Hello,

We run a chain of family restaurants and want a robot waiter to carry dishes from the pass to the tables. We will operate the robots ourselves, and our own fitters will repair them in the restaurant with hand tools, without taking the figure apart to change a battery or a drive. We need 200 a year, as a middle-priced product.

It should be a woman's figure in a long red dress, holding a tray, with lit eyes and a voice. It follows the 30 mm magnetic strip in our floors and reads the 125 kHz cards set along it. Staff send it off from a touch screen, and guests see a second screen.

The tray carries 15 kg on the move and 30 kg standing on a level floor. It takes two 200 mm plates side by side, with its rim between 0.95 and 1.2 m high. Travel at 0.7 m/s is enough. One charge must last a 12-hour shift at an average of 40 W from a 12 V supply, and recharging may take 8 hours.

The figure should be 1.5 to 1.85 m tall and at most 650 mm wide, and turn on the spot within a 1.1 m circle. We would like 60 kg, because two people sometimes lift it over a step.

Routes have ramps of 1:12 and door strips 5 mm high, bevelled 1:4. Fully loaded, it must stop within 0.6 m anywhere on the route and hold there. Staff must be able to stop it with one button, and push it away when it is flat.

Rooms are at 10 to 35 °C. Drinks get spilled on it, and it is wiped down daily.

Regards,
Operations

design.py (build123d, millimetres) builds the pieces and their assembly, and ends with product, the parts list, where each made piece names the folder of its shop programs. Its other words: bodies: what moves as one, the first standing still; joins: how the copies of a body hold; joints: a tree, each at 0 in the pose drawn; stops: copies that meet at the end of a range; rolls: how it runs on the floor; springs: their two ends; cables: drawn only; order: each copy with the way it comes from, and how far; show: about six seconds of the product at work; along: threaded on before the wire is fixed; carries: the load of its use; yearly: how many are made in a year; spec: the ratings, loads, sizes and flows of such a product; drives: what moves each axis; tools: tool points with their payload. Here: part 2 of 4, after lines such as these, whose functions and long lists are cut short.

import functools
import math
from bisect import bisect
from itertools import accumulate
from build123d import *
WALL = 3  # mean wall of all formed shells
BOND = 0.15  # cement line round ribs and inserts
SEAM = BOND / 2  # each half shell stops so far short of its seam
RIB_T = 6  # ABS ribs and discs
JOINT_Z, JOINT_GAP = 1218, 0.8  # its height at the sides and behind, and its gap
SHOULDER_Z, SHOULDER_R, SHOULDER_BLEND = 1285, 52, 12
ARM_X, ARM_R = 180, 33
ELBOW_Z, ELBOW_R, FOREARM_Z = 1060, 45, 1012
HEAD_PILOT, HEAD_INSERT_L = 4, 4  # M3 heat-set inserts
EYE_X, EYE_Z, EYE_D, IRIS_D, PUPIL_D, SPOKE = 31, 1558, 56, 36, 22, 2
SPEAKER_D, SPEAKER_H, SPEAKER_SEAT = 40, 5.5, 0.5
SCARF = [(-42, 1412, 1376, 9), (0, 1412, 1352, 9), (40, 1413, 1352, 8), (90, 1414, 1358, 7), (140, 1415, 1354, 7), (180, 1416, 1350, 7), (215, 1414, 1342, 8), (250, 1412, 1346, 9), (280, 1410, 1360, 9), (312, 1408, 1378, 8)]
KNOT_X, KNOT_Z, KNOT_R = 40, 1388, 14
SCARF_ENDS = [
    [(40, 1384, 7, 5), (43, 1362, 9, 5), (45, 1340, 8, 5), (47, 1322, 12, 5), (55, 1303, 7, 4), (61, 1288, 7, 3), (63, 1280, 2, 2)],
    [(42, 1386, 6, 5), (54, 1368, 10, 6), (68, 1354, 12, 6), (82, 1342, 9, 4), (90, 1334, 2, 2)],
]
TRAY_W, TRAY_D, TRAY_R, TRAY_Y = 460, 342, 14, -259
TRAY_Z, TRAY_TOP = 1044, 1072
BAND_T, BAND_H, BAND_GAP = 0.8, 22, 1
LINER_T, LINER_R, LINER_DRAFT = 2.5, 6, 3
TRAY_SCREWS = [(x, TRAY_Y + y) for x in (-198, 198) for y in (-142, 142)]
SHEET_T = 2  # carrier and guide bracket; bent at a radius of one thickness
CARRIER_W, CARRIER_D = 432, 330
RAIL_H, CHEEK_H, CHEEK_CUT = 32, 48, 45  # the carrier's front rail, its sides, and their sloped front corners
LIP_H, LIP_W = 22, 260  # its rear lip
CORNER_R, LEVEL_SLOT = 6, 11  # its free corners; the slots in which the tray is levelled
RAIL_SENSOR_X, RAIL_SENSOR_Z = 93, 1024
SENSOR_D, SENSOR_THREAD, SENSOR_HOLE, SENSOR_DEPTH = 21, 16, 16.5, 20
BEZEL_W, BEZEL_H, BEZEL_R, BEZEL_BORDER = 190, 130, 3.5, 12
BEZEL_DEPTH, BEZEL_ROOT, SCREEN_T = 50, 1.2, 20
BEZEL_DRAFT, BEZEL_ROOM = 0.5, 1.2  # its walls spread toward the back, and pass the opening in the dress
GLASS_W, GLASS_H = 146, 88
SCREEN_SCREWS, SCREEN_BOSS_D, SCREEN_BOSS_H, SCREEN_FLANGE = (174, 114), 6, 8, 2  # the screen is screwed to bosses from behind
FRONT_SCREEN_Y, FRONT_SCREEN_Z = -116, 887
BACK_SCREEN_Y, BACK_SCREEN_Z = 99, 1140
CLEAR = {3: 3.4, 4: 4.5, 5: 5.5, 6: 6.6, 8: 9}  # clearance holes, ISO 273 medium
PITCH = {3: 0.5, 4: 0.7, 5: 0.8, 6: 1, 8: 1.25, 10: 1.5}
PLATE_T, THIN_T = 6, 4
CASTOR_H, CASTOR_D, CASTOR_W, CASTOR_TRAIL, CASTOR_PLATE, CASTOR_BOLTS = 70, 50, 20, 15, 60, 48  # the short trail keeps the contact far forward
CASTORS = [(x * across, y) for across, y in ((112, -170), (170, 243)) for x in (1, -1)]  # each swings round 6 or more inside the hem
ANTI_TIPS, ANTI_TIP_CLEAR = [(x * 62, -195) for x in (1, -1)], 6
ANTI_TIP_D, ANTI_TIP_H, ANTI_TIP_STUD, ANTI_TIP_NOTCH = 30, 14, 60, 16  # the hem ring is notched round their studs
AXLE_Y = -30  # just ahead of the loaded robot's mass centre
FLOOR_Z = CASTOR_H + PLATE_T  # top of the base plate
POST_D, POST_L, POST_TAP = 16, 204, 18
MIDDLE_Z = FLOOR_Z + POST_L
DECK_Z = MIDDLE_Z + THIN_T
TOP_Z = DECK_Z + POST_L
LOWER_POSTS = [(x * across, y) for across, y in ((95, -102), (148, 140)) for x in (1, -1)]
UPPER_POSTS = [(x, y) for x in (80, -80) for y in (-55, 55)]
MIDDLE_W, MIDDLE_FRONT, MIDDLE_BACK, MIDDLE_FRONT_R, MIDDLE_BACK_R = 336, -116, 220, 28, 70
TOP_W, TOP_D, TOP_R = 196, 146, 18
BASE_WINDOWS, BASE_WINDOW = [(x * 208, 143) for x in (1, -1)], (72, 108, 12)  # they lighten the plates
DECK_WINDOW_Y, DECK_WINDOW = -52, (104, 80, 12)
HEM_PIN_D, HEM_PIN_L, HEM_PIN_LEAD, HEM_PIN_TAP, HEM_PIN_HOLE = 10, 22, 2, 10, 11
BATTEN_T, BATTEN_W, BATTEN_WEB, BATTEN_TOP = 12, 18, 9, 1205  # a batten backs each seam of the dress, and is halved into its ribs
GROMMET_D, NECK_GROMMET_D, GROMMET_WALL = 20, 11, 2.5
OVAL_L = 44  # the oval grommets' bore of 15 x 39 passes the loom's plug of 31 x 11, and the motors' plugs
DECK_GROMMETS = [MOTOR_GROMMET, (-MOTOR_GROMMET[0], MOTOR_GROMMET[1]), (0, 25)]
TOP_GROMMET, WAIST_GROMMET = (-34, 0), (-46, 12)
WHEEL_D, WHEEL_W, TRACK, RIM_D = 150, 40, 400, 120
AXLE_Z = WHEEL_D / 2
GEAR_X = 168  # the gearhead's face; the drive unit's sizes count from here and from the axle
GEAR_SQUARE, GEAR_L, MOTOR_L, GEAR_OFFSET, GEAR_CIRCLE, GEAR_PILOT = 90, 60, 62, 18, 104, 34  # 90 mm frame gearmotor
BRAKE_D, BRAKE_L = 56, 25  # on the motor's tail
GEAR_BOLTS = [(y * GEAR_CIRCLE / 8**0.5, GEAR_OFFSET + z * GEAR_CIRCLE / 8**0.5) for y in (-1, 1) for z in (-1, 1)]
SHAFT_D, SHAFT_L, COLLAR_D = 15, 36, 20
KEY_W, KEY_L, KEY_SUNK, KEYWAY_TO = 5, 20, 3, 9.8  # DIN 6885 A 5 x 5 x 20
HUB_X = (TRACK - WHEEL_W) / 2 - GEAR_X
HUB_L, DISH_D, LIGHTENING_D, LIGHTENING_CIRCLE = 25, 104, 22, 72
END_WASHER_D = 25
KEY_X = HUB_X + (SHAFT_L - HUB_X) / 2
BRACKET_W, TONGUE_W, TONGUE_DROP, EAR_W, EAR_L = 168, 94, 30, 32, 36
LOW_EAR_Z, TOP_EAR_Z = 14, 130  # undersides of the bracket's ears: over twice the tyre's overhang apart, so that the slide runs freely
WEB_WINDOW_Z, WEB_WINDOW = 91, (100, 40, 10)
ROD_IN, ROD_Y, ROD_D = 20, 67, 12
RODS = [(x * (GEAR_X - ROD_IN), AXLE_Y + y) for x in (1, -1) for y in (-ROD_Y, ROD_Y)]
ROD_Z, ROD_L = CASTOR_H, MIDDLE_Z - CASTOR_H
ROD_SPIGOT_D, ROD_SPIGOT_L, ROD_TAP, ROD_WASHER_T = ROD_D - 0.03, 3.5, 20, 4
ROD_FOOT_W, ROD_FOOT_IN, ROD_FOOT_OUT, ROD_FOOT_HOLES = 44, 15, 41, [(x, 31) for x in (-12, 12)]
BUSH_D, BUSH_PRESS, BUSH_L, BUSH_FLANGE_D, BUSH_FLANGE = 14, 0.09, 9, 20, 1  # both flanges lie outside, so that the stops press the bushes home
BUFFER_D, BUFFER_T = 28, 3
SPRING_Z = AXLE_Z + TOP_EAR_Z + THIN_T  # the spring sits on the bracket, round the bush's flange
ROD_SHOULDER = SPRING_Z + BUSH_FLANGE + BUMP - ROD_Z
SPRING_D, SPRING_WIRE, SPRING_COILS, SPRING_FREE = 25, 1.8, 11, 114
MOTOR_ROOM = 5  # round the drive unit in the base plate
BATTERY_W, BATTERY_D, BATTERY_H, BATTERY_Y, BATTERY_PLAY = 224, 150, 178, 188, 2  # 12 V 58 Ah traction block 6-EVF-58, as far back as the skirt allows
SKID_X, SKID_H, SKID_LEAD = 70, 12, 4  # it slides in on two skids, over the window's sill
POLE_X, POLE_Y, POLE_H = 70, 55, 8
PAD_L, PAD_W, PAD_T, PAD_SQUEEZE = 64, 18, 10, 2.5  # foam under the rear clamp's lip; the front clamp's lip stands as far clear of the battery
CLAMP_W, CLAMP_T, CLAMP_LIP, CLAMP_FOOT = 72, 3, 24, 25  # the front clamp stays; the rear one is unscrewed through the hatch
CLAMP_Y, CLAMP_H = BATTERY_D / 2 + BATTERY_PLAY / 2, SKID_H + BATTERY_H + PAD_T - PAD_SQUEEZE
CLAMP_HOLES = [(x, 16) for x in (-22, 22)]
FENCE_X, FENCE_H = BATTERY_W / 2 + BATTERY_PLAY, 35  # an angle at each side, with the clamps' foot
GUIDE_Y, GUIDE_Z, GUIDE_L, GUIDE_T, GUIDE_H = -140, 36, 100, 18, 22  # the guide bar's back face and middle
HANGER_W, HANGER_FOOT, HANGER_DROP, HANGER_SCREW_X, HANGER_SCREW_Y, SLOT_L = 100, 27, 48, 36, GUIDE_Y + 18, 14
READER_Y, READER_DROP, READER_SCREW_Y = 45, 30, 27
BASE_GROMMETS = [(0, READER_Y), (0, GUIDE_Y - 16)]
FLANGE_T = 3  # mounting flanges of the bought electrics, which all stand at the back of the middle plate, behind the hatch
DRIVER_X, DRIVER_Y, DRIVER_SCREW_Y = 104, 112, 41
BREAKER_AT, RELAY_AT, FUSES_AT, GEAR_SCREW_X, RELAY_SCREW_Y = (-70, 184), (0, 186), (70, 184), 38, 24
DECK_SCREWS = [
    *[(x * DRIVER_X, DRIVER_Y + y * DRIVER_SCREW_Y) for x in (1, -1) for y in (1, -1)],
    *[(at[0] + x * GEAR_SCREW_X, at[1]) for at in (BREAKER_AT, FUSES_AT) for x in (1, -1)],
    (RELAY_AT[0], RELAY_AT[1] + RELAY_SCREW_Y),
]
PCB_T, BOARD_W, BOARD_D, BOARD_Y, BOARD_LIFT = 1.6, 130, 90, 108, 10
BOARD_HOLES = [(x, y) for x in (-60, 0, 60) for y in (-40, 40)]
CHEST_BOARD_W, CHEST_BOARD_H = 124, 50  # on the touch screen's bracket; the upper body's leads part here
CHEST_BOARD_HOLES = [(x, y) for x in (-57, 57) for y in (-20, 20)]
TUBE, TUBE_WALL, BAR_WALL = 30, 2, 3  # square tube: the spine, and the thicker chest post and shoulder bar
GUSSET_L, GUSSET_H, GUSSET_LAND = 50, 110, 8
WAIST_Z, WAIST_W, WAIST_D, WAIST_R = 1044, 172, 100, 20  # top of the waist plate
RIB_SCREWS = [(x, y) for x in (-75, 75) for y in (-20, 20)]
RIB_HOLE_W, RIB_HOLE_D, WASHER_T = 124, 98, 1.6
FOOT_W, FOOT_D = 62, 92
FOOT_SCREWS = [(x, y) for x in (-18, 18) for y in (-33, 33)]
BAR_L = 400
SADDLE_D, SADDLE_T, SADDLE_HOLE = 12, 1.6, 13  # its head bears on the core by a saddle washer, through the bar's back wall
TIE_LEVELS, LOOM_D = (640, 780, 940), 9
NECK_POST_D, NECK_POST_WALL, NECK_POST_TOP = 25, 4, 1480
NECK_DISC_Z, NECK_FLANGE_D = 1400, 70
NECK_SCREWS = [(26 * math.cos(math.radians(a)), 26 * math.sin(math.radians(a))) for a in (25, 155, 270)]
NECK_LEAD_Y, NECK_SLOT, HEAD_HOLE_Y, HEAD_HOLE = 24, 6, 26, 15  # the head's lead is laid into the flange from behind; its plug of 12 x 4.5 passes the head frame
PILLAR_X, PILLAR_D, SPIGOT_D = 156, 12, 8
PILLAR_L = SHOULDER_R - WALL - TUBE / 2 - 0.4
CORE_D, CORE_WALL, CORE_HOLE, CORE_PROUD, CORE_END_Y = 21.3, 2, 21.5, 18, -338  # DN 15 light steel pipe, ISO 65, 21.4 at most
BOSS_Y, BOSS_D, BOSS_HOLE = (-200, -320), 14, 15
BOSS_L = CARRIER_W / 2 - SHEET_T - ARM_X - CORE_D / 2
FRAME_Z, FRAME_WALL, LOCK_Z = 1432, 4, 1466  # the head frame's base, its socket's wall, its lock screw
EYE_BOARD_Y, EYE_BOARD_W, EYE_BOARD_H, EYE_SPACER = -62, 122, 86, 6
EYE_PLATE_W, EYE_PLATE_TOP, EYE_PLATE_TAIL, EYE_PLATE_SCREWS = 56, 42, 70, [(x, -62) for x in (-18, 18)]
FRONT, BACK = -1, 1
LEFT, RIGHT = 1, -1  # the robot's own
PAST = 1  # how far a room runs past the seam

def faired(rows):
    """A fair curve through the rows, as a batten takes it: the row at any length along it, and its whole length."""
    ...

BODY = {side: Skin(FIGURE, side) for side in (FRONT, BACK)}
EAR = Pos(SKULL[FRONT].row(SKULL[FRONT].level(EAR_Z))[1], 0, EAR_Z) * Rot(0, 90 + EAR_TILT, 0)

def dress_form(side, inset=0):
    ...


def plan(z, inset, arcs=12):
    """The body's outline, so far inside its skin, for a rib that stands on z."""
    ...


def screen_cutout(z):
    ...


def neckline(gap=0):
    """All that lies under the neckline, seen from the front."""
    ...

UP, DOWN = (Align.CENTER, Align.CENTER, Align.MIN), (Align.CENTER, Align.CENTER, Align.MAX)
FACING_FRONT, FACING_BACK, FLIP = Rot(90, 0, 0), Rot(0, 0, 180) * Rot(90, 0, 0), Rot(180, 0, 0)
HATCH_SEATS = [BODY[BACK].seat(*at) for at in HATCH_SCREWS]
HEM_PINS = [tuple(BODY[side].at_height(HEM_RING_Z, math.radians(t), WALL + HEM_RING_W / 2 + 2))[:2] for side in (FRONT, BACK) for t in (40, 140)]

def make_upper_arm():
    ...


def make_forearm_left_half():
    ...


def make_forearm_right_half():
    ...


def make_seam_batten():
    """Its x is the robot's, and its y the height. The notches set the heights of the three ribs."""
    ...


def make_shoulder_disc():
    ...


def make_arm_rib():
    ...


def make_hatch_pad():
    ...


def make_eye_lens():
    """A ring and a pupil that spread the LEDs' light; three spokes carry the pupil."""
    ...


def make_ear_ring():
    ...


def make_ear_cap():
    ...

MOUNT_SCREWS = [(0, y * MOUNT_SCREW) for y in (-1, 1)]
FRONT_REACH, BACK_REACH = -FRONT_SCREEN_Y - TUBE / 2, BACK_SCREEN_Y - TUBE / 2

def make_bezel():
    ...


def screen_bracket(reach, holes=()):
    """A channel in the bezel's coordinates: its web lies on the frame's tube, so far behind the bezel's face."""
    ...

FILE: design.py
def make_back_screen_bracket():
    return screen_bracket(BACK_REACH, CHEST_BOARD_HOLES)


def screen_seal(side, place):
    """Foam tape round a bezel, drawn as squeezed: it fills the gap in the dress's wall."""
    with BuildPart() as inner:
        with BuildSketch():
            RectangleRounded(BEZEL_W, BEZEL_H, BEZEL_R)
        extrude(amount=BEZEL_DEPTH + 10, dir=(0, 0, -1), taper=-BEZEL_DRAFT)
    with BuildPart() as seal:
        add(dress_form(side))
        add(dress_form(side, WALL), mode=Mode.SUBTRACT)
        with BuildSketch(Plane.XZ):
            add(screen_cutout(place.position.Z))
        extrude(amount=300, both=True, mode=Mode.INTERSECT)
        add(place * inner.part, mode=Mode.SUBTRACT)
    return seal.part


def make_front_bezel_seal():
    return screen_seal(FRONT, SCREENS[0])


def make_back_bezel_seal():
    return screen_seal(BACK, SCREENS[1])


def make_front_neck_seal():
    """Foam tape on the dress's upper edge, drawn as squeezed under the yoke."""
    with BuildPart() as seal:
        add(dress_form(FRONT))
        add(dress_form(FRONT, WALL), mode=Mode.SUBTRACT)
        with BuildSketch(Plane.XZ):
            add(neckline(JOINT_GAP))
            add(neckline(), mode=Mode.SUBTRACT)
        extrude(amount=300, both=True, mode=Mode.INTERSECT)
    return seal.part


def make_back_neck_seal():
    skin = BODY[BACK]
    low, high = skin.level(JOINT_Z), skin.level(JOINT_Z + JOINT_GAP)
    with BuildPart() as seal:
        add(skin.solid(low, high, JOINT_GAP))
        add(skin.solid(low - 15, high + 15, 10, WALL), mode=Mode.SUBTRACT)
    return seal.part


def make_chest_board():
    with BuildPart() as board:
        with BuildSketch():
            RectangleRounded(CHEST_BOARD_W, CHEST_BOARD_H, 3)
            with Locations(*CHEST_BOARD_HOLES):
                Circle(3.2 / 2, mode=Mode.SUBTRACT)
        extrude(amount=PCB_T)
    return board.part


# ---------------------------------------------------------------- tray
def tray_outline(inset=0):
    with BuildSketch() as outline:
        RectangleRounded(TRAY_W - 2 * inset, TRAY_D - 2 * inset, TRAY_R - inset)
    return outline.sketch


TRAY_HOLES = [(x, y - TRAY_Y) for x, y in TRAY_SCREWS]
LINER_H, LINER_Z = TRAY_TOP - TRAY_Z - RIB_T, TRAY_Z + RIB_T + SEAM


def liner_form(inset=0, over=0):
    """The liner's outside, or with an inset the room in it."""
    slope = math.tan(math.radians(LINER_DRAFT))
    with BuildPart() as form:
        for z in (inset, LINER_H + over):
            with BuildSketch(Plane.XY.offset(z)):
                add(tray_outline(BAND_T + SEAM + inset + (LINER_H - z) * slope))
        loft(ruled=True)
        fillet(form.edges().group_by(Axis.Z)[0], LINER_R - inset)
    return form.part


def make_tray_liner():
    with BuildPart() as liner:
        add(liner_form())
        add(liner_form(LINER_T, PAST), mode=Mode.SUBTRACT)
        with Locations(*TRAY_HOLES):
            Hole(CLEAR[4] / 2)
    return liner.part


def make_tray_base():
    with BuildPart() as base:
        with BuildSketch():
            add(tray_outline(BAND_T + BOND))
            with Locations(*TRAY_HOLES):
                Circle(CLEAR[4] / 2, mode=Mode.SUBTRACT)
        extrude(amount=RIB_T)
    return base.part


def make_tray_band():
    with BuildPart() as band:
        with BuildSketch():
            add(tray_outline())
            add(tray_outline(BAND_T), mode=Mode.SUBTRACT)
            with Locations((0, TRAY_D / 2)):  # an expansion gap at the back, filled with the bedding adhesive
                Rectangle(BAND_GAP, 10, mode=Mode.SUBTRACT)
        extrude(amount=BAND_H / 2, both=True)
    return band.part


def folded(points, thickness):
    """The section of a folded sheet, from the corners of its middle line; the inner radius is one thickness."""
    with BuildSketch() as section:
        with BuildLine():
            FilletPolyline(*points, radius=1.5 * thickness)
        trace(line_width=thickness)
    return section.sketch


CARRIER_FLAT_W, CARRIER_FLAT_D = CARRIER_W - 4 * SHEET_T, CARRIER_D - 4 * SHEET_T
CLINCH_HOLE = 5.4  # M4 self-clinching nut


def make_carrier():
    x, y, z = (CARRIER_W - SHEET_T) / 2, (CARRIER_D - SHEET_T) / 2, -SHEET_T / 2
    with BuildPart() as carrier:
        with BuildSketch(Plane.XZ):  # deck and sides
            add(folded([(-x, -CHEEK_H), (-x, z), (x, z), (x, -CHEEK_H)], SHEET_T))
        extrude(amount=CARRIER_FLAT_D / 2, both=True)
        with BuildSketch(Plane.YZ):
            Polygon((-CARRIER_FLAT_D / 2, -RAIL_H), (-CARRIER_FLAT_D / 2, -CHEEK_H), (CHEEK_CUT - CARRIER_FLAT_D / 2, -CHEEK_H), align=None)
        extrude(amount=CARRIER_W, both=True, mode=Mode.SUBTRACT)
        with BuildSketch(Plane.YZ):  # front rail
            add(folded([(-y, -RAIL_H), (-y, z), (0, z)], SHEET_T))
        extrude(amount=CARRIER_FLAT_W / 2, both=True)
        with BuildSketch(Plane.YZ):  # rear lip
            add(folded([(0, z), (y, z), (y, -LIP_H)], SHEET_T))
        extrude(amount=LIP_W / 2, both=True)
        fillet([e for e in carrier.edges() if abs(e.length - SHEET_T) < 0.01 and e.center().Z < 1 - LIP_H], CORNER_R)
        with Locations(*TRAY_HOLES):
            Hole(CLINCH_HOLE / 2)
        with BuildSketch(Plane.XZ):
            with Locations(*[(side * RAIL_SENSOR_X, RAIL_SENSOR_Z - TRAY_Z) for side in (LEFT, RIGHT)]):
                Circle(SENSOR_HOLE / 2)
        extrude(amount=CARRIER_D, mode=Mode.SUBTRACT)
        with BuildSketch(Plane.YZ):
            with Locations(*[(at - TRAY_Y, FOREARM_Z - TRAY_Z) for at in BOSS_Y]):
                SlotOverall(LEVEL_SLOT, CLEAR[6], rotation=90)
        extrude(amount=CARRIER_W, both=True, mode=Mode.SUBTRACT)
    return carrier.part


# ---------------------------------------------------------------- base
CASTOR_SCREWS = [(x + i * CASTOR_BOLTS / 2, y + j * CASTOR_BOLTS / 2) for x, y in CASTORS for i in (-1, 1) for j in (-1, 1)]
CLAMPS = [Pos(0, BATTERY_Y, FLOOR_Z) * Rot(0, 0, turn) * Pos(0, CLAMP_Y, 0) for turn in (180, 0)]
FENCES = [Pos(0, BATTERY_Y + 15, FLOOR_Z) * Rot(0, 0, turn) * Pos(0, FENCE_X, 0) for turn in (-90, 90)]
ROD_FEET = [Pos(x, y, ROD_Z - PLATE_T) * Rot(0, 0, 180 * (y < AXLE_Y)) for x, y in RODS]
CLAMP_SCREWS = [tuple((place * Pos(*hole)).position)[:2] for place in CLAMPS + FENCES for hole in CLAMP_HOLES]
ROD_FOOT_SCREWS = [tuple((place * Pos(*hole)).position)[:2] for place in ROD_FEET for hole in ROD_FOOT_HOLES]
HANGER_SCREWS = [(x * HANGER_SCREW_X, HANGER_SCREW_Y) for x in (LEFT, RIGHT)]
READER_SCREWS = [(0, READER_Y + y * READER_SCREW_Y) for y in (FRONT, BACK)]
BOARD_SCREWS = [(x, BOARD_Y + y) for x, y in BOARD_HOLES]
# Tapped holes of each plate, by thread
BASE_TAPS = {10: ANTI_TIPS, 6: CASTOR_SCREWS + CLAMP_SCREWS + ROD_FOOT_SCREWS, 5: HANGER_SCREWS, 4: READER_SCREWS}
DECK_TAPS = {4: DECK_SCREWS, 3: BOARD_SCREWS}
WAIST_TAPS = {6: FOOT_SCREWS + RIB_SCREWS}
NECK_TAPS = {4: NECK_SCREWS}


def oval_holes(places):
    with BuildSketch() as holes:
        with Locations(*places):
            SlotOverall(OVAL_L, GROMMET_D, rotation=90)
    return holes.sketch


def make_base_plate():
    motor_in, ears_in, wheel_out = GEAR_X - GEAR_L - MOTOR_L - BRAKE_L - MOTOR_ROOM, GEAR_X - EAR_L - MOTOR_ROOM, (TRACK + WHEEL_W) / 2 + MOTOR_ROOM
    with BuildPart() as plate:
        with BuildSketch():
            add(plan(FLOOR_Z, WALL + 4, 8))
            for side in (LEFT, RIGHT):  # each drive unit passes through the plate, with its bracket and wheel
                for first, last, depth in ((motor_in, GEAR_X, BRAKE_D), (motor_in + BRAKE_L, GEAR_X, GEAR_SQUARE), (ears_in, wheel_out, BRACKET_W)):
                    with Locations((side * (first + last) / 2, AXLE_Y)):
                        RectangleRounded(last - first, depth + 2 * MOTOR_ROOM, 8, mode=Mode.SUBTRACT)
            with Locations(*BASE_WINDOWS):
                RectangleRounded(*BASE_WINDOW, mode=Mode.SUBTRACT)
        extrude(amount=PLATE_T)
        for hole, places in [(CLEAR[8], LOWER_POSTS), (CLEAR[5], HEM_PINS), (GROMMET_D, BASE_GROMMETS), *BASE_TAPS.items()]:
            with Locations(*places):
                Hole(hole / 2)
    return plate.part


def make_rod_foot():
    with BuildPart() as foot:
        with BuildSketch():
            with Locations((0, -ROD_FOOT_IN)):
                RectangleRounded(ROD_FOOT_W, ROD_FOOT_IN + ROD_FOOT_OUT, 6, align=(Align.CENTER, Align.MIN))
        extrude(amount=PLATE_T)
        with Locations((0, 0), *ROD_FOOT_HOLES):
            Hole(CLEAR[6] / 2)
    return foot.part


def make_middle_plate():
    with BuildPart() as plate:
        with BuildSketch() as outline:
            with Locations((0, MIDDLE_FRONT)):
                Rectangle(MIDDLE_W, MIDDLE_BACK - MIDDLE_FRONT, align=(Align.CENTER, Align.MIN))
            fillet(outline.vertices().group_by(Axis.Y)[0], MIDDLE_FRONT_R)
            fillet(outline.vertices().group_by(Axis.Y)[-1], MIDDLE_BACK_R)
            add(oval_holes(DECK_GROMMETS), mode=Mode.SUBTRACT)
            with Locations((0, DECK_WINDOW_Y)):
                RectangleRounded(*DECK_WINDOW, mode=Mode.SUBTRACT)
        extrude(amount=THIN_T)
        for hole, places in {CLEAR[8]: LOWER_POSTS + UPPER_POSTS, ROD_D: RODS, **DECK_TAPS}.items():
            with Locations(*places):
                Hole(hole / 2)
    return plate.part


def tapped_end(thread, depth):
    """A blind tapped hole down from z = 0: thread, tap drill below it, and the drill's point."""
    core, drilled = (thread - PITCH[thread]) / 2, depth + 3 * PITCH[thread]
    with BuildPart() as hole:
        with BuildSketch(Plane.XZ):
            Polygon((0, 0), (0, -drilled - core * math.tan(math.radians(31))), (core, -drilled), (core, -depth), (thread / 2, -depth), (thread / 2, 0), align=None)
        revolve(axis=Axis.Z)
    return hole.part


CHAMFER = 0.5


def make_post():
    with BuildPart() as post:
        Cylinder(POST_D / 2, POST_L, align=UP)
        chamfer(post.edges().filter_by(GeomType.CIRCLE), CHAMFER)
        with Locations(Pos(0, 0, POST_L), FLIP):
            add(tapped_end(8, POST_TAP), mode=Mode.SUBTRACT)
    return post.part


def make_hem_pin():
    with BuildPart() as pin:
        Cylinder(HEM_PIN_D / 2, HEM_PIN_L, align=UP)
        chamfer(pin.edges().group_by(Axis.Z)[-1], HEM_PIN_LEAD)
        chamfer(pin.edges().group_by(Axis.Z)[0], CHAMFER)
        with Locations(FLIP):
            add(tapped_end(5, HEM_PIN_TAP), mode=Mode.SUBTRACT)
    return pin.part


ROD_RUN_D = ROD_D - 0.12  # runs in the bushes with 0.16 of play, more than the rods' spacing can be out


def make_guide_rod():
    with BuildPart() as rod:
        Cylinder(ROD_RUN_D / 2, ROD_SHOULDER, align=UP)
        with Locations((0, 0, ROD_SHOULDER)):  # the shoulder ends the bump travel
            Cylinder(POST_D / 2, ROD_L - ROD_SHOULDER, align=UP)
        with Locations((0, 0, ROD_L)):
            Cylinder(ROD_SPIGOT_D / 2, ROD_SPIGOT_L, align=UP)
        ends = rod.edges().filter_by(GeomType.CIRCLE).group_by(Axis.Z)
        chamfer(ends[0] + ends[-1], CHAMFER)
        with Locations(Pos(0, 0, ROD_L + ROD_SPIGOT_L)):
            add(tapped_end(8, ROD_TAP), mode=Mode.SUBTRACT)
        with Locations(FLIP):
            add(tapped_end(6, POST_TAP), mode=Mode.SUBTRACT)
    return rod.part


def make_spring():
    with BuildPart() as spring:
        Cylinder(SPRING_D / 2, MIDDLE_Z - SPRING_Z, align=UP)
        Hole(SPRING_D / 2 - SPRING_WIRE)
    return spring.part


def make_buffer_washer():
    with BuildPart() as washer:
        Cylinder(BUFFER_D / 2, BUFFER_T, align=UP)
        Hole(ROD_D / 2)
    return washer.part


RELIEF_TOP = LOW_EAR_Z + 2 * THIN_T + 3
PILOT_HOLE = GEAR_PILOT + 0.3


def make_motor_bracket():
    t = THIN_T
    relief = BRACKET_W / 2 - EAR_W - TONGUE_W / 2
    with BuildPart() as bracket:
        with BuildSketch(Plane.XZ):  # web, top flange and lower ears
            add(folded([(-EAR_L, LOW_EAR_Z + t / 2), (t / 2, LOW_EAR_Z + t / 2), (t / 2, TOP_EAR_Z + t / 2), (-EAR_L, TOP_EAR_Z + t / 2)], t))
        extrude(amount=BRACKET_W / 2, both=True)
        with BuildSketch(Plane.YZ):  # room for the gearhead between the ears
            with Locations((0, RELIEF_TOP)):
                Rectangle(BRACKET_W - 2 * EAR_W, RELIEF_TOP, align=(Align.CENTER, Align.MAX))
        extrude(amount=EAR_L, both=True, mode=Mode.SUBTRACT)
        with BuildSketch(Plane.YZ):  # the web's tongue, which reaches down through the base plate
            with Locations((0, (RELIEF_TOP + 10 - TONGUE_DROP) / 2)):
                RectangleRounded(TONGUE_W, RELIEF_TOP + 10 + TONGUE_DROP, 8)
        extrude(amount=t)
        with BuildSketch(Plane.YZ):
            Circle(PILOT_HOLE / 2)
            with Locations(*GEAR_BOLTS):
                Circle(CLEAR[8] / 2)
            with Locations(*[(y * (TONGUE_W + relief) / 2, RELIEF_TOP) for y in (-1, 1)]):
                Circle(relief / 2)
            with Locations((0, WEB_WINDOW_Z)):
                RectangleRounded(*WEB_WINDOW)
        extrude(amount=t, mode=Mode.SUBTRACT)
        with Locations((-ROD_IN, -ROD_Y, 0), (-ROD_IN, ROD_Y, 0)):
            Hole(BUSH_D / 2)
    return bracket.part


LIGHTENING_HOLES = [tuple(place.position)[:2] for place in PolarLocations(LIGHTENING_CIRCLE / 2, 6, 30).local_locations]


def make_wheel_centre():
    with BuildPart() as wheel:
        Cylinder(RIM_D / 2, WHEEL_W, align=UP)
        chamfer(wheel.edges().filter_by(GeomType.CIRCLE), 2 * CHAMFER)
        with Locations((0, 0, HUB_L)):
            Cylinder(DISH_D / 2, WHEEL_W, align=UP, mode=Mode.SUBTRACT)
        Hole(SHAFT_D / 2)
        chamfer([e for e in wheel.edges().filter_by(GeomType.CIRCLE).group_by(Axis.Z)[0] if e.radius < SHAFT_D], CHAMFER)
        with BuildSketch():
            Rectangle(KEYWAY_TO, KEY_W, align=(Align.MIN, Align.CENTER))
            with Locations(*LIGHTENING_HOLES):
                Circle(LIGHTENING_D / 2)
        extrude(amount=HUB_L, mode=Mode.SUBTRACT)
    return wheel.part


def make_end_washer():
    with BuildPart() as washer:
        Cylinder(END_WASHER_D / 2, THIN_T, align=UP)
        Hole(CLEAR[6] / 2)
    return washer.part


def make_battery_pad():
    with BuildPart() as pad:
        with BuildSketch():
            RectangleRounded(PAD_L, PAD_W, 5)
        extrude(amount=PAD_T)
    return pad.part


def make_battery_skid():
    """Cut on its side, from the battens' sheet; each end has a lead-in."""
    with BuildPart() as skid:
        with BuildSketch() as side:
            Rectangle(BATTERY_D, SKID_H, align=(Align.CENTER, Align.MIN))
            chamfer(side.vertices().group_by(Axis.Y)[-1], SKID_LEAD)
        extrude(amount=BATTEN_T)
    return skid.part


def make_battery_fence():
    half = CLAMP_T / 2
    with BuildPart() as fence:
        with BuildSketch(Plane.YZ):
            add(folded([(CLAMP_FOOT, half), (half, half), (half, FENCE_H)], CLAMP_T))
        extrude(amount=CLAMP_W / 2, both=True)
        with Locations(*CLAMP_HOLES):
            Hole(CLEAR[6] / 2)
    return fence.part


def make_battery_clamp():
    half = CLAMP_T / 2
    with BuildPart() as clamp:
        with BuildSketch(Plane.YZ):
            add(folded([(CLAMP_FOOT, half), (half, half), (half, CLAMP_H + half), (-CLAMP_LIP, CLAMP_H + half)], CLAMP_T))
        extrude(amount=CLAMP_W / 2, both=True)
        with Locations(*CLAMP_HOLES):
            Hole(CLEAR[6] / 2)
    return clamp.part


def make_guide_bracket():
    with BuildPart() as bracket:
        with BuildSketch(Plane.YZ):
            add(folded([(HANGER_FOOT, -SHEET_T / 2), (SHEET_T / 2, -SHEET_T / 2), (SHEET_T / 2, -HANGER_DROP)], SHEET_T))
        extrude(amount=HANGER_W / 2, both=True)
        with Locations(*[(x, y - GUIDE_Y) for x, y in HANGER_SCREWS]):
            Hole(CLEAR[5] / 2)
        with BuildSketch(Plane.XZ):  # slots set the bar's height over the strip
            with Locations(*[(x, GUIDE_Z - CASTOR_H) for x, _ in HANGER_SCREWS]):
                SlotOverall(SLOT_L, CLEAR[4], rotation=90)
        extrude(amount=-SHEET_T, mode=Mode.SUBTRACT)
    return bracket.part


def make_main_board():
    with BuildPart() as board:
        with BuildSketch():
            RectangleRounded(BOARD_W, BOARD_D, 3)
            with Locations(*BOARD_HOLES):
                Circle(3.2 / 2, mode=Mode.SUBTRACT)
        extrude(amount=PCB_T)
    return board.part


# ---------------------------------------------------------------- spine, chest frame and arm cores
VENT_D = 12  # lets the welding air out of the tubes
SPINE_L = WAIST_Z - TOP_Z - 2 * PLATE_T
CHEST_POST_L = SHOULDER_Z - TUBE / 2 - WAIST_Z - PLATE_T
NECK_POST_Z = SHOULDER_Z + TUBE / 2
SPINE_TAPS = [FRONT_SCREEN_Z + y - TOP_Z - PLATE_T for _, y in MOUNT_SCREWS]
CHEST_TAPS = [BACK_SCREEN_Z + y - WAIST_Z - PLATE_T for _, y in MOUNT_SCREWS]


def square_tube(wall):
    with BuildSketch() as section:
        RectangleRounded(TUBE, TUBE, wall + 1)
        RectangleRounded(TUBE - 2 * wall, TUBE - 2 * wall, 1, mode=Mode.SUBTRACT)
    return section.sketch


def make_top_plate():
    with BuildPart() as plate:
        with BuildSketch():
            RectangleRounded(TOP_W, TOP_D, TOP_R)
            add(oval_holes([TOP_GROMMET]), mode=Mode.SUBTRACT)
        extrude(amount=PLATE_T)
        for hole, places in {CLEAR[8]: UPPER_POSTS, VENT_D: [(0, 0)]}.items():
            with Locations(*places):
                Hole(hole / 2)
    return plate.part


def make_spine():
    with BuildPart() as spine:
        with BuildSketch():
            add(square_tube(TUBE_WALL))
        extrude(amount=SPINE_L)
        with BuildSketch(Plane.XZ):  # M4 for the front screen's bracket
            with Locations(*[(0, z) for z in SPINE_TAPS]):
                Circle(4 / 2)
        extrude(amount=TUBE, mode=Mode.SUBTRACT)
    return spine.part


def make_gusset():
    with BuildPart() as gusset:
        with BuildSketch():
            land = GUSSET_LAND
            Polygon((land, 0), (GUSSET_L, 0), (GUSSET_L, land), (land, GUSSET_H), (0, GUSSET_H), (0, land), align=None)
        extrude(amount=THIN_T)
    return gusset.part


def make_waist_plate():
    with BuildPart() as plate:
        with BuildSketch():
            RectangleRounded(WAIST_W, WAIST_D, WAIST_R)
            add(oval_holes([WAIST_GROMMET]), mode=Mode.SUBTRACT)
        extrude(amount=PLATE_T)
        for hole, places in {VENT_D: [(0, 0)], **WAIST_TAPS}.items():
            with Locations(*places):
                Hole(hole / 2)
    return plate.part


def make_chest_foot():
    with BuildPart() as foot:
        with BuildSketch():
            RectangleRounded(FOOT_W, FOOT_D, 12)
        extrude(amount=PLATE_T)
        for hole, places in {CLEAR[6]: FOOT_SCREWS, VENT_D: [(0, 0)]}.items():
            with Locations(*places):
                Hole(hole / 2)
    return foot.part


def make_chest_post():
    with BuildPart() as post:
        with BuildSketch():
            add(square_tube(BAR_WALL))
        extrude(amount=CHEST_POST_L)
        with BuildSketch(Plane.XZ):  # M4 for the touch screen's bracket
            with Locations(*[(0, z) for z in CHEST_TAPS]):
                Circle(4 / 2)
        extrude(amount=-TUBE, mode=Mode.SUBTRACT)
    return post.part


BOLT_HOLE, CORE_HOLE_Y = CLEAR[6], (CORE_HOLE - CORE_D) / 2  # for the arms' draw bolts; all the cores' play lies behind them

def make_shoulder_bar():
    with BuildPart() as bar:
        with BuildSketch(Plane.YZ):
            add(square_tube(BAR_WALL))
        extrude(amount=BAR_L / 2, both=True)
        with Locations((-ARM_X, CORE_HOLE_Y), (ARM_X, CORE_HOLE_Y)):
            Hole(CORE_HOLE / 2)
        with BuildSketch(Plane.XZ):
            with GridLocations(2 * ARM_X, 0, 2, 1):
                Circle(BOLT_HOLE / 2)
        extrude(amount=TUBE, both=True, mode=Mode.SUBTRACT)
        with BuildSketch(Plane.XZ):
            with GridLocations(2 * PILLAR_X, 0, 2, 1):
                Circle(SPIGOT_D / 2)
            with GridLocations(2 * ARM_X, 0, 2, 1):
                Circle(SADDLE_HOLE / 2)
        extrude(amount=-TUBE, mode=Mode.SUBTRACT)
    return bar.part


def make_neck_post():
    with BuildPart() as post:
        Cylinder(NECK_POST_D / 2, NECK_POST_TOP - NECK_POST_Z, align=UP)
        Hole(NECK_POST_D / 2 - NECK_POST_WALL)
        with BuildSketch(Plane.XZ):  # M4 for the head's lock screw
            with Locations((0, LOCK_Z - NECK_POST_Z)):
                Circle(4 / 2)
        extrude(amount=-NECK_POST_D, mode=Mode.SUBTRACT)
    return post.part


def make_neck_flange():
    with BuildPart() as flange:
        Cylinder(NECK_FLANGE_D / 2, THIN_T, align=UP)
        for hole, places in {NECK_POST_D + 0.4: [(0, 0)], NECK_GROMMET_D: [(0, NECK_LEAD_Y)], **NECK_TAPS}.items():
            with Locations(*places):
                Hole(hole / 2)
        with Locations((0, NECK_LEAD_Y, 0)):
            Box(NECK_SLOT, NECK_FLANGE_D, THIN_T, align=(Align.CENTER, Align.MIN, Align.MIN), mode=Mode.SUBTRACT)
    return flange.part


STUD_TAP, SPIGOT_FIT = 12, SPIGOT_D - 0.1


def weld_stud(diameter, length, spigot, thread):
    """A tapped stud with a spigot that locates it in a tube for welding."""
    with BuildPart() as stud:
        Cylinder(diameter / 2, length, align=UP)
        Cylinder(SPIGOT_FIT / 2, spigot, align=DOWN)
        ends = stud.edges().filter_by(GeomType.CIRCLE).group_by(Axis.Z)
        chamfer(ends[0] + ends[-1], CHAMFER)
        with Locations((0, 0, length)):
            add(tapped_end(thread, STUD_TAP), mode=Mode.SUBTRACT)
    return stud.part


def make_cover_pillar():
    return weld_stud(PILLAR_D, PILLAR_L, 2 * BAR_WALL, 5)


def make_arm_boss():
    return weld_stud(BOSS_D, BOSS_L, CORE_D, 6)


CORE_TOP = SHOULDER_Z + CORE_PROUD


def make_arm_core():
    with BuildPart() as core:
        with BuildLine(Plane.YZ):
            FilletPolyline((0, CORE_TOP), (0, FOREARM_Z), (CORE_END_Y, FOREARM_Z), radius=ELBOW_R)
        with BuildSketch(Plane.XY.offset(CORE_TOP)):
            Circle(CORE_D / 2)
            Circle(CORE_D / 2 - CORE_WALL, mode=Mode.SUBTRACT)
        sweep()
        chamfer([e for e in core.edges().group_by(Axis.Z)[-1] if e.radius > CORE_D / 2 - 1], CHAMFER)
        with BuildSketch(Plane.XZ):
            with Locations((0, SHOULDER_Z)):
                Circle(BOLT_HOLE / 2)
        extrude(amount=CORE_D, both=True, mode=Mode.SUBTRACT)
        with BuildSketch(Plane.YZ):
            with Locations(*[(y, FOREARM_Z) for y in BOSS_Y]):
                Circle(SPIGOT_D / 2)
        extrude(amount=CORE_D, both=True, mode=Mode.SUBTRACT)
    return core.part


# ---------------------------------------------------------------- bought units
GEAR_TAP, SHAFT_TAP, SHAFT_IN = 16, 18, 20
MOTOR_LEAD_X = -GEAR_L - MOTOR_L / 2


def make_gearmotor():
    with BuildPart() as case:
        with BuildSketch(Plane.YZ):  # gearhead
            with Locations((0, GEAR_OFFSET)):
                RectangleRounded(GEAR_SQUARE, GEAR_SQUARE, 6)
        extrude(amount=-GEAR_L)
        with BuildSketch(Plane.YZ.offset(-GEAR_L)):  # motor flange
            with Locations((0, GEAR_OFFSET)):
                RectangleRounded(GEAR_SQUARE - 1, GEAR_SQUARE - 1, 8)
        extrude(amount=-10)
        with BuildSketch(Plane.YZ.offset(-GEAR_L)):  # stator housing and Hall sensor cover
            with Locations((0, GEAR_OFFSET)):
                Circle(GEAR_SQUARE / 2 - 2)
        extrude(amount=-MOTOR_L)
        chamfer(case.edges().group_by(Axis.X)[0], 4)
        with BuildSketch(Plane.YZ.offset(-GEAR_L - MOTOR_L)):  # brake
            with Locations((0, GEAR_OFFSET)):
                Circle(BRAKE_D / 2)
        extrude(amount=-BRAKE_L)
        chamfer(case.edges().group_by(Axis.X)[0], 2)
        with Locations((MOTOR_LEAD_X, 0, GEAR_OFFSET + GEAR_SQUARE / 2)):  # lead outlet
            Box(22, 26, 12)
        with BuildSketch(Plane.YZ):  # pilot round the output bearing and its seal
            Circle(GEAR_PILOT / 2)
        extrude(amount=THIN_T)
        with BuildSketch(Plane.YZ):
            Circle(COLLAR_D / 2 + 0.03)
        extrude(amount=SHAFT_IN + 0.1, both=True, mode=Mode.SUBTRACT)
        with BuildSketch(Plane.YZ):
            with Locations(*GEAR_BOLTS):
                Circle(8 / 2)
        extrude(amount=-GEAR_TAP, mode=Mode.SUBTRACT)
    return case.part


def make_output_shaft():
    with BuildPart() as shaft:
        with Locations((0, 0, -SHAFT_IN)):
            Cylinder(COLLAR_D / 2, SHAFT_IN + HUB_X, align=UP)
        Cylinder(SHAFT_D / 2 - 0.01, SHAFT_L, align=UP)
        chamfer(shaft.edges().group_by(Axis.Z)[-1], CHAMFER)
        with BuildSketch(Plane.YZ.offset(SHAFT_D / 2 - KEY_SUNK)):
            with Locations((0, KEY_X)):
                SlotOverall(KEY_L, KEY_W, rotation=90)
        extrude(amount=KEY_W, mode=Mode.SUBTRACT)
        with Locations((0, 0, SHAFT_L)):
            Cylinder(6 / 2, SHAFT_TAP, align=DOWN, mode=Mode.SUBTRACT)
    return shaft.part


def make_key():
    with BuildPart() as key:
        with BuildSketch(Plane.YZ):
            SlotOverall(KEY_L, KEY_W, rotation=90)
        extrude(amount=KEY_W)
    return key.part


def make_tyre():
    with BuildPart() as tyre:
        Cylinder(WHEEL_D / 2, WHEEL_W, align=UP)
        fillet(tyre.edges().filter_by(GeomType.CIRCLE), 6)
        Hole(RIM_D / 2 + 0.1)
    return tyre.part


def make_bush():  # oversize for its H7 seat
    with BuildPart() as bush:
        with Locations((0, 0, BUSH_FLANGE)):
            Cylinder((BUSH_D + BUSH_PRESS) / 2, BUSH_L, align=DOWN)
        chamfer(bush.edges().filter_by(GeomType.CIRCLE).sort_by(Axis.Z)[0], 0.8, 0.8 * math.tan(math.radians(30)), reference=bush.faces().filter_by(GeomType.CYLINDER)[0])
        Cylinder(BUSH_FLANGE_D / 2, BUSH_FLANGE, align=UP)
        Hole(ROD_D / 2 + 0.02)
        rims = bush.edges().filter_by(GeomType.CIRCLE).group_by(Axis.Z)[-1].sort_by(SortBy.RADIUS)
        chamfer(rims[0], 0.3)
        fillet(rims[-1], 0.2)
    return bush.part


CASTOR_T, CASTOR_HUB, CASTOR_RACE, CASTOR_RACE_H = 2, 25, 40, 8
CASTOR_AXLE = Location((-CASTOR_TRAIL, 0, CASTOR_D / 2 - CASTOR_H), (90, 0, 0))


def make_castor_plate():
    with BuildPart() as plate:
        with BuildSketch():
            RectangleRounded(CASTOR_PLATE, CASTOR_PLATE, 5)
            with GridLocations(CASTOR_BOLTS, CASTOR_BOLTS, 2, 2):
                Circle(3.1, mode=Mode.SUBTRACT)
        extrude(amount=-CASTOR_T)
        with Locations(Pos(0, 0, -CASTOR_T) * FLIP):
            Cone(14.4, 18.4, 3.9, align=UP)  # upper ball race
            Cylinder(4, CASTOR_RACE_H + CASTOR_T + 0.2, align=UP)  # king pin
        with Locations(Pos(0, 0, -2 * CASTOR_T - CASTOR_RACE_H - 0.2) * FLIP):
            Cone(5.8, 3.6, 1.8, align=UP)
    return plate.part


def make_castor_fork():
    top = -CASTOR_T - CASTOR_RACE_H
    with BuildPart() as fork:
        with BuildSketch(Plane.YZ):  # a crown and two legs
            with Locations((0, top - CASTOR_H)):
                RectangleRounded(CASTOR_HUB + 2 * CASTOR_T, 2 * CASTOR_H, 5)
                RectangleRounded(CASTOR_HUB, 2 * (CASTOR_H - CASTOR_T), 3, mode=Mode.SUBTRACT)
        extrude(amount=2 * CASTOR_D, both=True)
        with BuildSketch(Plane.XZ):
            with Locations((CASTOR_AXLE.position.X, CASTOR_AXLE.position.Z)):
                Circle(7.8)
            with Locations((0, top - CASTOR_RACE_H / 2)):
                Rectangle(CASTOR_RACE, CASTOR_RACE_H)
            make_hull()
        extrude(amount=CASTOR_D, both=True, mode=Mode.INTERSECT)
        with Locations((0, 0, top)):
            Cone(CASTOR_RACE / 2, 18.4, 4, align=UP)  # lower ball race
            Cylinder(4.1, 3 * CASTOR_RACE_H, mode=Mode.SUBTRACT)
        with Locations(CASTOR_AXLE):
            Cylinder(3, CASTOR_HUB + 2 * CASTOR_T + 6)
    return fork.part


def make_castor_wheel():
    with BuildPart() as wheel:
        with Locations(CASTOR_AXLE):
            Cylinder(CASTOR_D / 2, CASTOR_W)
            fillet(wheel.edges().filter_by(GeomType.CIRCLE), 3)
            Cylinder(7.4, CASTOR_HUB - 0.4)
            Cylinder(3.1, 2 * CASTOR_HUB, mode=Mode.SUBTRACT)
    return wheel.part


def make_anti_tip_stud():
    with BuildPart() as stud:
        with Locations((0, 0, 3 - ANTI_TIP_H)):
            Cylinder(10 / 2, ANTI_TIP_STUD + ANTI_TIP_H - 3, align=UP)
        chamfer(stud.edges().sort_by(Axis.Z)[-1], 0.9)
    return stud.part


def make_anti_tip_foot():
    with BuildPart() as foot:
        with Locations((0, 0, -ANTI_TIP_H)):
            Cylinder(ANTI_TIP_D / 2, 5, align=UP)
            fillet(foot.edges().sort_by(Axis.Z)[-1], 2)
            chamfer(foot.edges().sort_by(Axis.Z)[0], 0.6)
            with Locations((0, 0, 5)):
                Cone(0.36 * ANTI_TIP_D, 9.9, 2, align=UP)
        with BuildSketch():
            RegularPolygon(17 / 2, 6, major_radius=False)
        extrude(amount=-7)
        Cylinder(10 / 2, ANTI_TIP_H - 3, align=DOWN, mode=Mode.SUBTRACT)
    return foot.part


def make_battery():
    with BuildPart() as battery:
        with BuildSketch():
            RectangleRounded(BATTERY_W, BATTERY_D, 8)
        extrude(amount=BATTERY_H)
        chamfer(battery.edges().group_by(Axis.Z)[-1], 2)
        with BuildSketch(Plane.XY.offset(BATTERY_H)):  # M6 terminal bolts
            with Locations((-POLE_X, POLE_Y), (POLE_X, POLE_Y)):
                RegularPolygon(8, 6)
        extrude(amount=POLE_H)
    return battery.part


def flanged_unit(flange, size, holes, terminals, screw=4):
    """A boxed electrical unit on a flange, with its terminals and sockets (x, y, width, depth, height) on top."""
    with BuildPart() as unit:
        with BuildSketch():
            RectangleRounded(*flange, 4)
            with Locations(*holes):
                Circle(CLEAR[screw] / 2, mode=Mode.SUBTRACT)
        extrude(amount=FLANGE_T)
        with BuildSketch():
            RectangleRounded(*size[:2], 3)
        extrude(amount=size[2])
        for x, y, *block in terminals:
            with Locations((x, y, size[2])):
                Box(*block, align=UP)
    return unit.part


TERMINAL_H, GEAR_H, READER_H = 12, 34, 12
POWER_BLOCK_X, SIGNAL_BLOCK_X, BUS_Y = -22, 15, 15


def make_motor_driver():
    terminals = [(POWER_BLOCK_X, 0, 13, 60, TERMINAL_H), (SIGNAL_BLOCK_X, 0, 8, 52, TERMINAL_H)]
    return flanged_unit((64, 92), (64, 70, GEAR_H), [(0, y * DRIVER_SCREW_Y) for y in (-1, 1)], terminals)


def make_breaker():
    terminals = [(-18, -8, 14, 22, TERMINAL_H), (18, 8, 14, 22, TERMINAL_H), (0, 0, 6, 26, 5)]
    return flanged_unit((88, 46), (62, 46, GEAR_H), [(x * GEAR_SCREW_X, 0) for x in (-1, 1)], terminals)


def make_fuse_block():
    terminals = [(0, -BUS_Y, 56, 10, TERMINAL_H), (0, BUS_Y, 56, 10, TERMINAL_H), (-8, 0, 5, 16, TERMINAL_H), (8, 0, 5, 16, TERMINAL_H)]
    return flanged_unit((88, 46), (62, 46, GEAR_H), [(x * GEAR_SCREW_X, 0) for x in (-1, 1)], terminals)


def make_relay():
    terminals = [(0, 11, 12, 6, TERMINAL_H), (0, 0, 26, 6, TERMINAL_H), (0, -11, 16, 6, TERMINAL_H)]
    return flanged_unit((32, 60), (32, 32, GEAR_H), [(0, RELAY_SCREW_Y)], terminals)


def make_card_reader():
    return flanged_unit((64, 72), (64, 46, READER_H), [(x, y - READER_Y) for x, y in READER_SCREWS], [])


def make_guide_sensor():
    with BuildPart() as bar:
        Box(GUIDE_L, GUIDE_H, GUIDE_T, align=DOWN)
        chamfer(bar.edges().filter_by(Axis.X), 2)
        with GridLocations(2 * HANGER_SCREW_X, 0, 2, 1):
            Cylinder(4 / 2, 8, align=DOWN, mode=Mode.SUBTRACT)
    return bar.part


def make_screen():
    with BuildPart() as screen:
        with BuildSketch():
            RectangleRounded(BEZEL_W - 2 * BEZEL_BORDER + 3, BEZEL_H - 2 * BEZEL_BORDER + 3, 3.5)
        extrude(amount=-SCREEN_T)
        with BuildSketch(Plane.XY.offset(-SCREEN_BOSS_H)):  # mounting flange
            RectangleRounded(BEZEL_W - 2 * WALL - 1, BEZEL_H - 2 * WALL - 1, 3)
            with GridLocations(*SCREEN_SCREWS, 2, 2):
                Circle(3.2 / 2, mode=Mode.SUBTRACT)
        extrude(amount=-SCREEN_FLANGE)
        Box(GLASS_W, GLASS_H, 2, align=DOWN, mode=Mode.SUBTRACT)
        with Locations((SCREEN_SOCKET[0], SCREEN_SOCKET[1], -SCREEN_T)):
            Box(18, 8, SCREEN_SOCKET[2], align=DOWN)
    return screen.part


SCREEN_SOCKET = (45, 20, 6)


def make_screen_glass():
    with BuildPart() as glass:
        Box(GLASS_W, GLASS_H, 2, align=DOWN)
    return glass.part


def panel_part(collar, height, thread, depth):
    """A round part that goes through a panel from z = 0 and takes a nut behind it."""
    with BuildPart() as part:
        Cylinder(collar / 2, height, align=UP)
        fillet(part.edges().group_by(Axis.Z)[-1], min(height / 2, 1.5))
        Cylinder(thread / 2, depth, align=DOWN)
        with Locations((0, 0, height)):
            Cylinder(0.4 * thread, 0.6, align=DOWN, mode=Mode.SUBTRACT)
    return part.part


def panel_nut(thread, flats, height):
    with BuildPart() as nut:
        with BuildSketch():
            RegularPolygon(flats / 2, 6, major_radius=False)
            Circle(thread / 2, mode=Mode.SUBTRACT)
        extrude(amount=-height)
    return nut.part


STOP_DEPTH, POWER_DEPTH, SOCKET_DEPTH = 47, 32, 22


def make_sonar():
    return panel_part(SENSOR_D, 3, SENSOR_THREAD, SENSOR_DEPTH)


def make_power_button():
    return panel_part(22, 2, 19, POWER_DEPTH)


def make_stop_button():
    return panel_part(29.5, 11, 22, STOP_DEPTH)


def make_stop_head():
    with BuildPart() as head:
        with Locations((0, 0, 20)):
            Cylinder(20, 19, align=UP)
        fillet(head.edges().group_by(Axis.Z)[-1], 9)
        with Locations((0, 0, 10.4)):
            Cylinder(8.7, 12, align=UP)
    return head.part


def make_charging_socket():
    with BuildPart() as socket:
        add(panel_part(24, 4, 20, SOCKET_DEPTH))
        with Locations((0, 0, 4)):  # female contacts, since they are live from the battery
            with PolarLocations(5.5, 4, 45):
                Cylinder(1.25, 12, align=DOWN, mode=Mode.SUBTRACT)
    return socket.part


def make_speaker():
    with BuildPart() as speaker:
        Cylinder(SPEAKER_D / 2, SPEAKER_H, align=UP)
        with Locations((0, 0, SPEAKER_H)):
            Cone(6, SPEAKER_D / 2 - 2, 2, align=DOWN, mode=Mode.SUBTRACT)
    return speaker.part


def make_grommet(panel, d=GROMMET_D):
    hole, bore = d / 2, d / 2 - GROMMET_WALL
    with BuildPart() as grommet:
        with BuildSketch(Plane.XZ):  # a tapered bead under the plate, a flange on top
            Polygon((bore, -3), (hole - 0.5, -3), (hole + 0.7, 0), (hole, 0), (hole, panel), (hole + 2.5, panel), (hole + 2.5, panel + 2), (bore, panel + 2), align=None)
        revolve(axis=Axis.Z)
    return grommet.part


def make_oval_grommet(panel):
    outline = lambda grow: SlotOverall(OVAL_L + 2 * grow, GROMMET_D + 2 * grow, rotation=90)
    with BuildPart() as grommet:
        for z, grow in ((-3, -0.5), (0, 0.7)):  # a tapered bead under the plate
            with BuildSketch(Plane.XY.offset(z)):
                add(outline(grow))
        loft(ruled=True)
        for z, grow, height in ((0, 0, panel), (panel, 2.5, 2)):  # its waist, and a flange on top
            with BuildSketch(Plane.XY.offset(z)):
                add(outline(grow))
            extrude(amount=height)
        with BuildSketch():
            add(outline(-GROMMET_WALL))
        extrude(amount=2 * panel, both=True, mode=Mode.SUBTRACT)
    return grommet.part


LOOM_X = -(TUBE + LOOM_D) / 2 - 0.3


def make_cable_tie():
    with BuildPart() as tie:
        for grow, mode in ((1.2, Mode.ADD), (0, Mode.SUBTRACT)):
            with BuildSketch():
                with Locations((-LOOM_D / 2 - 0.3, 0)):
                    RectangleRounded(TUBE + LOOM_D + 0.6 + 2 * grow, TUBE + 2 * grow, TUBE_WALL + 1 + grow)
            extrude(amount=2.4, both=True, mode=mode)
        with Locations((TUBE / 2 + 3.2, 0)):
            Box(5, 7, 7)
    return tie.part


def make_scarf():
    row, length = faired(SCARF)
    chest = BODY[FRONT]
    with BuildPart() as scarf:
        folds = []
        for k in range(25):  # the band round the neck, in three soft folds
            angle, top, low, thick = row(length * k / 24)
            angle %= 360
            skin, t = (BODY[BACK], math.radians(angle)) if angle < 180 else (chest, math.radians(360 - angle))
            s0, s1 = skin.level(low), skin.level(top)
            lifts = [(0, 0.3), (0.13, thick), (0.32, 0.6 * thick), (0.5, 1.1 * thick), (0.68, 0.65 * thick), (0.87, thick), (1, 0.3), (0.8, 0.3), (0.6, 0.3), (0.4, 0.3), (0.2, 0.3)]
            points = [skin.under(s0 + (s1 - s0) * part, t, -lift) for part, lift in lifts]
            across = Vector(0, 0, 1).cross(points[3]).normalized()
            points = [p - across * p.dot(across) for p in points]
            folds.append(Wire([Edge.make_spline(side, parameters=list(range(len(side)))) for side in (points[:7], points[6:] + points[:1])]))
        add(Solid.make_loft(folds))
        with Locations(chest.seat(KNOT_X, KNOT_Z) * Pos(0, 0, KNOT_R - 1)):
            Sphere(KNOT_R)
        for end in SCARF_ENDS:
            for k, (x, z, wide, thick) in enumerate(end):
                with BuildSketch(chest.seat(x, z) * Pos(0, 0, thick + (8 if k < 2 else 0.6)) * Rot(90, 0, 0)):
                    Ellipse(wide, thick)
            loft()
    return scarf.part


# ---------------------------------------------------------------- standard fasteners
KEY_FLATS = {3: 2.5, 4: 3, 5: 4, 6: 5, 8: 6}
CAP_HEAD = {3: 5.5, 4: 7, 5: 8.5, 6: 10, 8: 13}  # ISO 4762
BUTTON_HEAD = {3: 5.7, 4: 7.6, 5: 9.5, 6: 10.5, 8: 14}  # ISO 7380


@functools.cache
def cap_screw(d, length):
    with BuildPart() as screw:
        Cylinder(CAP_HEAD[d] / 2, d, align=UP)
        chamfer(screw.edges().group_by(Axis.Z)[-1], d / 10)
        Cylinder(d / 2, length, align=DOWN)
        with BuildSketch(Plane.XY.offset(d)):
            RegularPolygon(KEY_FLATS[d] / 2, 6, major_radius=False)
        extrude(amount=-0.55 * d, mode=Mode.SUBTRACT)
    return screw.part


def domed_screw(d, length, head, height, flats):
    with BuildPart() as screw:
        with BuildSketch(Plane.XZ):
            with BuildLine():
                Polyline((0.25 * head, height), (0, height), (0, -length), (d / 2, -length), (d / 2, 0), (head / 2, 0), (head / 2, 0.2 * height))
                RadiusArc((head / 2, 0.2 * height), (0.25 * head, height), -head / 2)
            make_face()
        revolve(axis=Axis.Z)
        with BuildSketch(Plane.XY.offset(height)):
            RegularPolygon(flats / 2, 6, major_radius=False)
        extrude(amount=-0.6 * height, mode=Mode.SUBTRACT)
    return screw.part


@functools.cache
def button_screw(d, length):
    return domed_screw(d, length, BUTTON_HEAD[d], 0.55 * d, 0.63 * d)


@functools.cache
def tapping_screw(d, length):
    return domed_screw(d, length, 1.9 * d, 0.83 * d, 0.6 * d)


def sleeve(outside, bore, height, align=UP):
    with BuildPart() as part:
        Cylinder(outside / 2, height, align=align)
        Hole(bore / 2)
    return part.part


def make_saddle_washer():
    with BuildPart() as washer:
        with Locations((0, 0, SADDLE_T)):
            Cylinder(SADDLE_D / 2, SADDLE_D / 2, align=DOWN)
        Hole(6.4 / 2)
        with Locations(Pos(0, 0, -CORE_D / 2) * FACING_FRONT):
            Cylinder(CORE_D / 2, 2 * SADDLE_D, mode=Mode.SUBTRACT)
    return washer.part


def make_hex_nut(d, flats, height):  # ISO 4032
    corner = flats / math.sqrt(3)
    drop = (corner - flats / 2) * math.tan(math.radians(30))
    with BuildPart() as nut:
        with BuildSketch(Plane.XZ):
            Polygon((d / 2, 0), (flats / 2, 0), (corner + 0.1, drop), (corner + 0.1, height - drop), (flats / 2, height), (d / 2, height), align=None)
        revolve(axis=Axis.Z)
        with BuildSketch():
            RegularPolygon(flats / 2, 6, major_radius=False)
        extrude(amount=height, mode=Mode.INTERSECT)
    return nut.part


def make_lock_nut():  # ISO 7040 M6
    with BuildPart() as nut:
        with BuildSketch(Plane.XZ):
            Polygon((3, 0), (5, 0), (5.8, 0.6), (5.8, 4.6), (5, 5.2), (4.7, 5.2), (4.7, 6.3), (4, 7), (3, 7), align=None)
        revolve(axis=Axis.Z)
        with BuildSketch():
            RegularPolygon(10 / 2, 6, major_radius=False)
        extrude(amount=10, mode=Mode.INTERSECT)
    return nut.part


def make_clinch_nut():
    with BuildPart() as nut:
        Cylinder(3.95, 2, align=UP)
        Cylinder(CLINCH_HOLE / 2, 0.9, align=DOWN)
        Hole(2)
    return nut.part


def make_standoff(d, length, stud, flats):
    with BuildPart() as standoff:
        with BuildSketch():
            RegularPolygon(flats / 2, 6, major_radius=False)
        extrude(amount=length)
        Cylinder(d / 2, stud, align=DOWN)
        with Locations((0, 0, length)):
            Cylinder(d / 2, stud + 1, align=DOWN, mode=Mode.SUBTRACT)
    return standoff.part


# ---------------------------------------------------------------- where the pieces lie
SIDES = (LEFT, RIGHT)
OUTWARD = Rot(0, 90, 0)
UNITS = [Pos(0, AXLE_Y, 0) * Rot(0, 0, turn) * Pos(GEAR_X, 0, AXLE_Z) for turn in (0, 180)]  # the drive units, left then right
HUBS = [unit * Pos(HUB_X, 0, 0) * OUTWARD for unit in UNITS]
CASTOR_PLACES = [Pos(x, y, CASTOR_H) * Rot(0, 0, -90) for x, y in CASTORS]
GUIDE = Pos(0, GUIDE_Y, GUIDE_Z) * FACING_BACK
SCREENS = [Pos(0, FRONT_SCREEN_Y, FRONT_SCREEN_Z) * FACING_FRONT, Pos(0, BACK_SCREEN_Y, BACK_SCREEN_Z) * FACING_BACK]
RAIL_SENSORS = [Pos(side * RAIL_SENSOR_X, TRAY_Y - CARRIER_D / 2, RAIL_SENSOR_Z) * FACING_FRONT for side in SIDES]
ARMS = [Pos(side * ARM_X, 0, 0) for side in SIDES]
BOSSES = [Pos(side * (ARM_X + CORE_D / 2), y, FOREARM_Z) * Rot(0, side * 90, 0) for side in SIDES for y in BOSS_Y]
EARS = [EAR, Rot(0, 0, 180) * EAR]
EYE_BOARD = Pos(0, EYE_BOARD_Y, EYE_Z) * FACING_FRONT
EYE_MASK = EYE_BOARD * Pos(0, 0, PCB_T + EYE_SPACER)
PAD_SEATS = [seat * Pos(0, 0, -WALL - BOND) * FLIP for seat in HATCH_SEATS]
UPRIGHT_SEATS = [EYE_BOARD * Pos(x, y) * FLIP for x, y in EYE_PLATE_SCREWS]
WEBS = [screen * Pos(0, 0, SHEET_T - reach) for screen, reach in zip(SCREENS, (FRONT_REACH, BACK_REACH))]  # the face of each screen bracket's web
CHEST_BOARD = WEBS[1] * Pos(0, 0, BOARD_LIFT)
BOARD_Z = DECK_Z + BOARD_LIFT
READER_Z = CASTOR_H - READER_DROP


def at(places, z, turn=Location()):
    return [Pos(x, y, z) * turn for x, y in places]


if __name__ == "__main__":
    post, rod, spring, buffer, bush = make_post(), make_guide_rod(), make_spring(), make_buffer_washer(), make_bush()
    bracket, gearmotor, shaft, key, centre, tyre = make_motor_bracket(), make_gearmotor(), make_output_shaft(), make_key(), make_wheel_centre(), make_tyre()
    castor_plate, castor_fork, castor_wheel = make_castor_plate(), make_castor_fork(), make_castor_wheel()
    driver, gusset, pillar, tie = make_motor_driver(), make_gusset(), make_cover_pillar(), make_cable_tie()
    plate_grommet, loom_grommet, deck_grommet = make_grommet(PLATE_T), make_oval_grommet(PLATE_T), make_oval_grommet(THIN_T)
    rod_foot, hem_pin, batten, skid, fence, clamp = make_rod_foot(), make_hem_pin(), make_seam_batten(), make_battery_skid(), make_battery_fence(), make_battery_clamp()
    anti_tip_stud, anti_tip_foot, anti_tip_nut = make_anti_tip_stud(), make_anti_tip_foot(), make_hex_nut(10, 16, 8.4)
    bezel, screen, glass, sonar, sonar_nut, pad = make_bezel(), make_screen(), make_screen_glass(), make_sonar(), panel_nut(SENSOR_THREAD, 19, 4), make_hatch_pad()
    core, boss, arm_rib, upper_arm, left_half, right_half = make_arm_core(), make_arm_boss(), make_arm_rib(), make_upper_arm(), make_forearm_left_half(), make_forearm_right_half()
    disc, ear_ring, ear_cap, speaker, lens = make_shoulder_disc(), make_ear_ring(), make_ear_cap(), make_speaker(), make_eye_lens()
    board_standoff, reader_standoff, lock_nut, clinch_nut = make_standoff(3, BOARD_LIFT, 6, 5.5), make_standoff(4, READER_DROP, 8, 7), make_lock_nut(), make_clinch_nut()
    saddle, spacer, end_washer, rib_washer = make_saddle_washer(), sleeve(6, 3.2, EYE_SPACER), make_end_washer(), sleeve(18, 6.4, WASHER_T)
    rod_washer, head_insert, button, button_nut = sleeve(23, 8.4, ROD_WASHER_T), sleeve(HEAD_PILOT, 3, HEAD_INSERT_L, DOWN), make_power_button(), panel_nut(19, 22, 3)
    assembly = Compound(
        children=[
            Pos(0, 0, CASTOR_H) * make_base_plate(),  # Base plate-1
            Pos(0, 0, MIDDLE_Z) * make_middle_plate(),  # Middle plate-1
            *[place * post for place in at(LOWER_POSTS, FLOOR_Z) + at(UPPER_POSTS, DECK_Z)],  # Post
            *[place * rod for place in at(RODS, ROD_Z)],  # Guide rod
            *[place * spring for place in at(RODS, SPRING_Z)],  # Spring
            *[place * buffer for place in at(RODS, ROD_Z)],  # Buffer washer
            *[place * rod_foot for place in ROD_FEET],  # Rod foot
            *[place * cap_screw(6, 12) for place in at(ROD_FOOT_SCREWS, ROD_Z - PLATE_T, FLIP)],  # Rod foot screw
            *[place * cap_screw(8, 20) for place in at(LOWER_POSTS, CASTOR_H, FLIP) + at(UPPER_POSTS, MIDDLE_Z, FLIP) + at(LOWER_POSTS, DECK_Z) + at(RODS, DECK_Z + ROD_WASHER_T) + at(UPPER_POSTS, TOP_Z + PLATE_T)],  # Post screw
            *[place * rod_washer for place in at(RODS, DECK_Z)],  # Rod washer
            *[place * cap_screw(6, 20) for place in at(RODS, ROD_Z - PLATE_T, FLIP)],  # Rod screw
            *[place * plate_grommet for place in at(BASE_GROMMETS, CASTOR_H)],  # Plate grommet
            *[place * loom_grommet for place in at([TOP_GROMMET], TOP_Z) + at([WAIST_GROMMET], WAIST_Z - PLATE_T)],  # Loom grommet
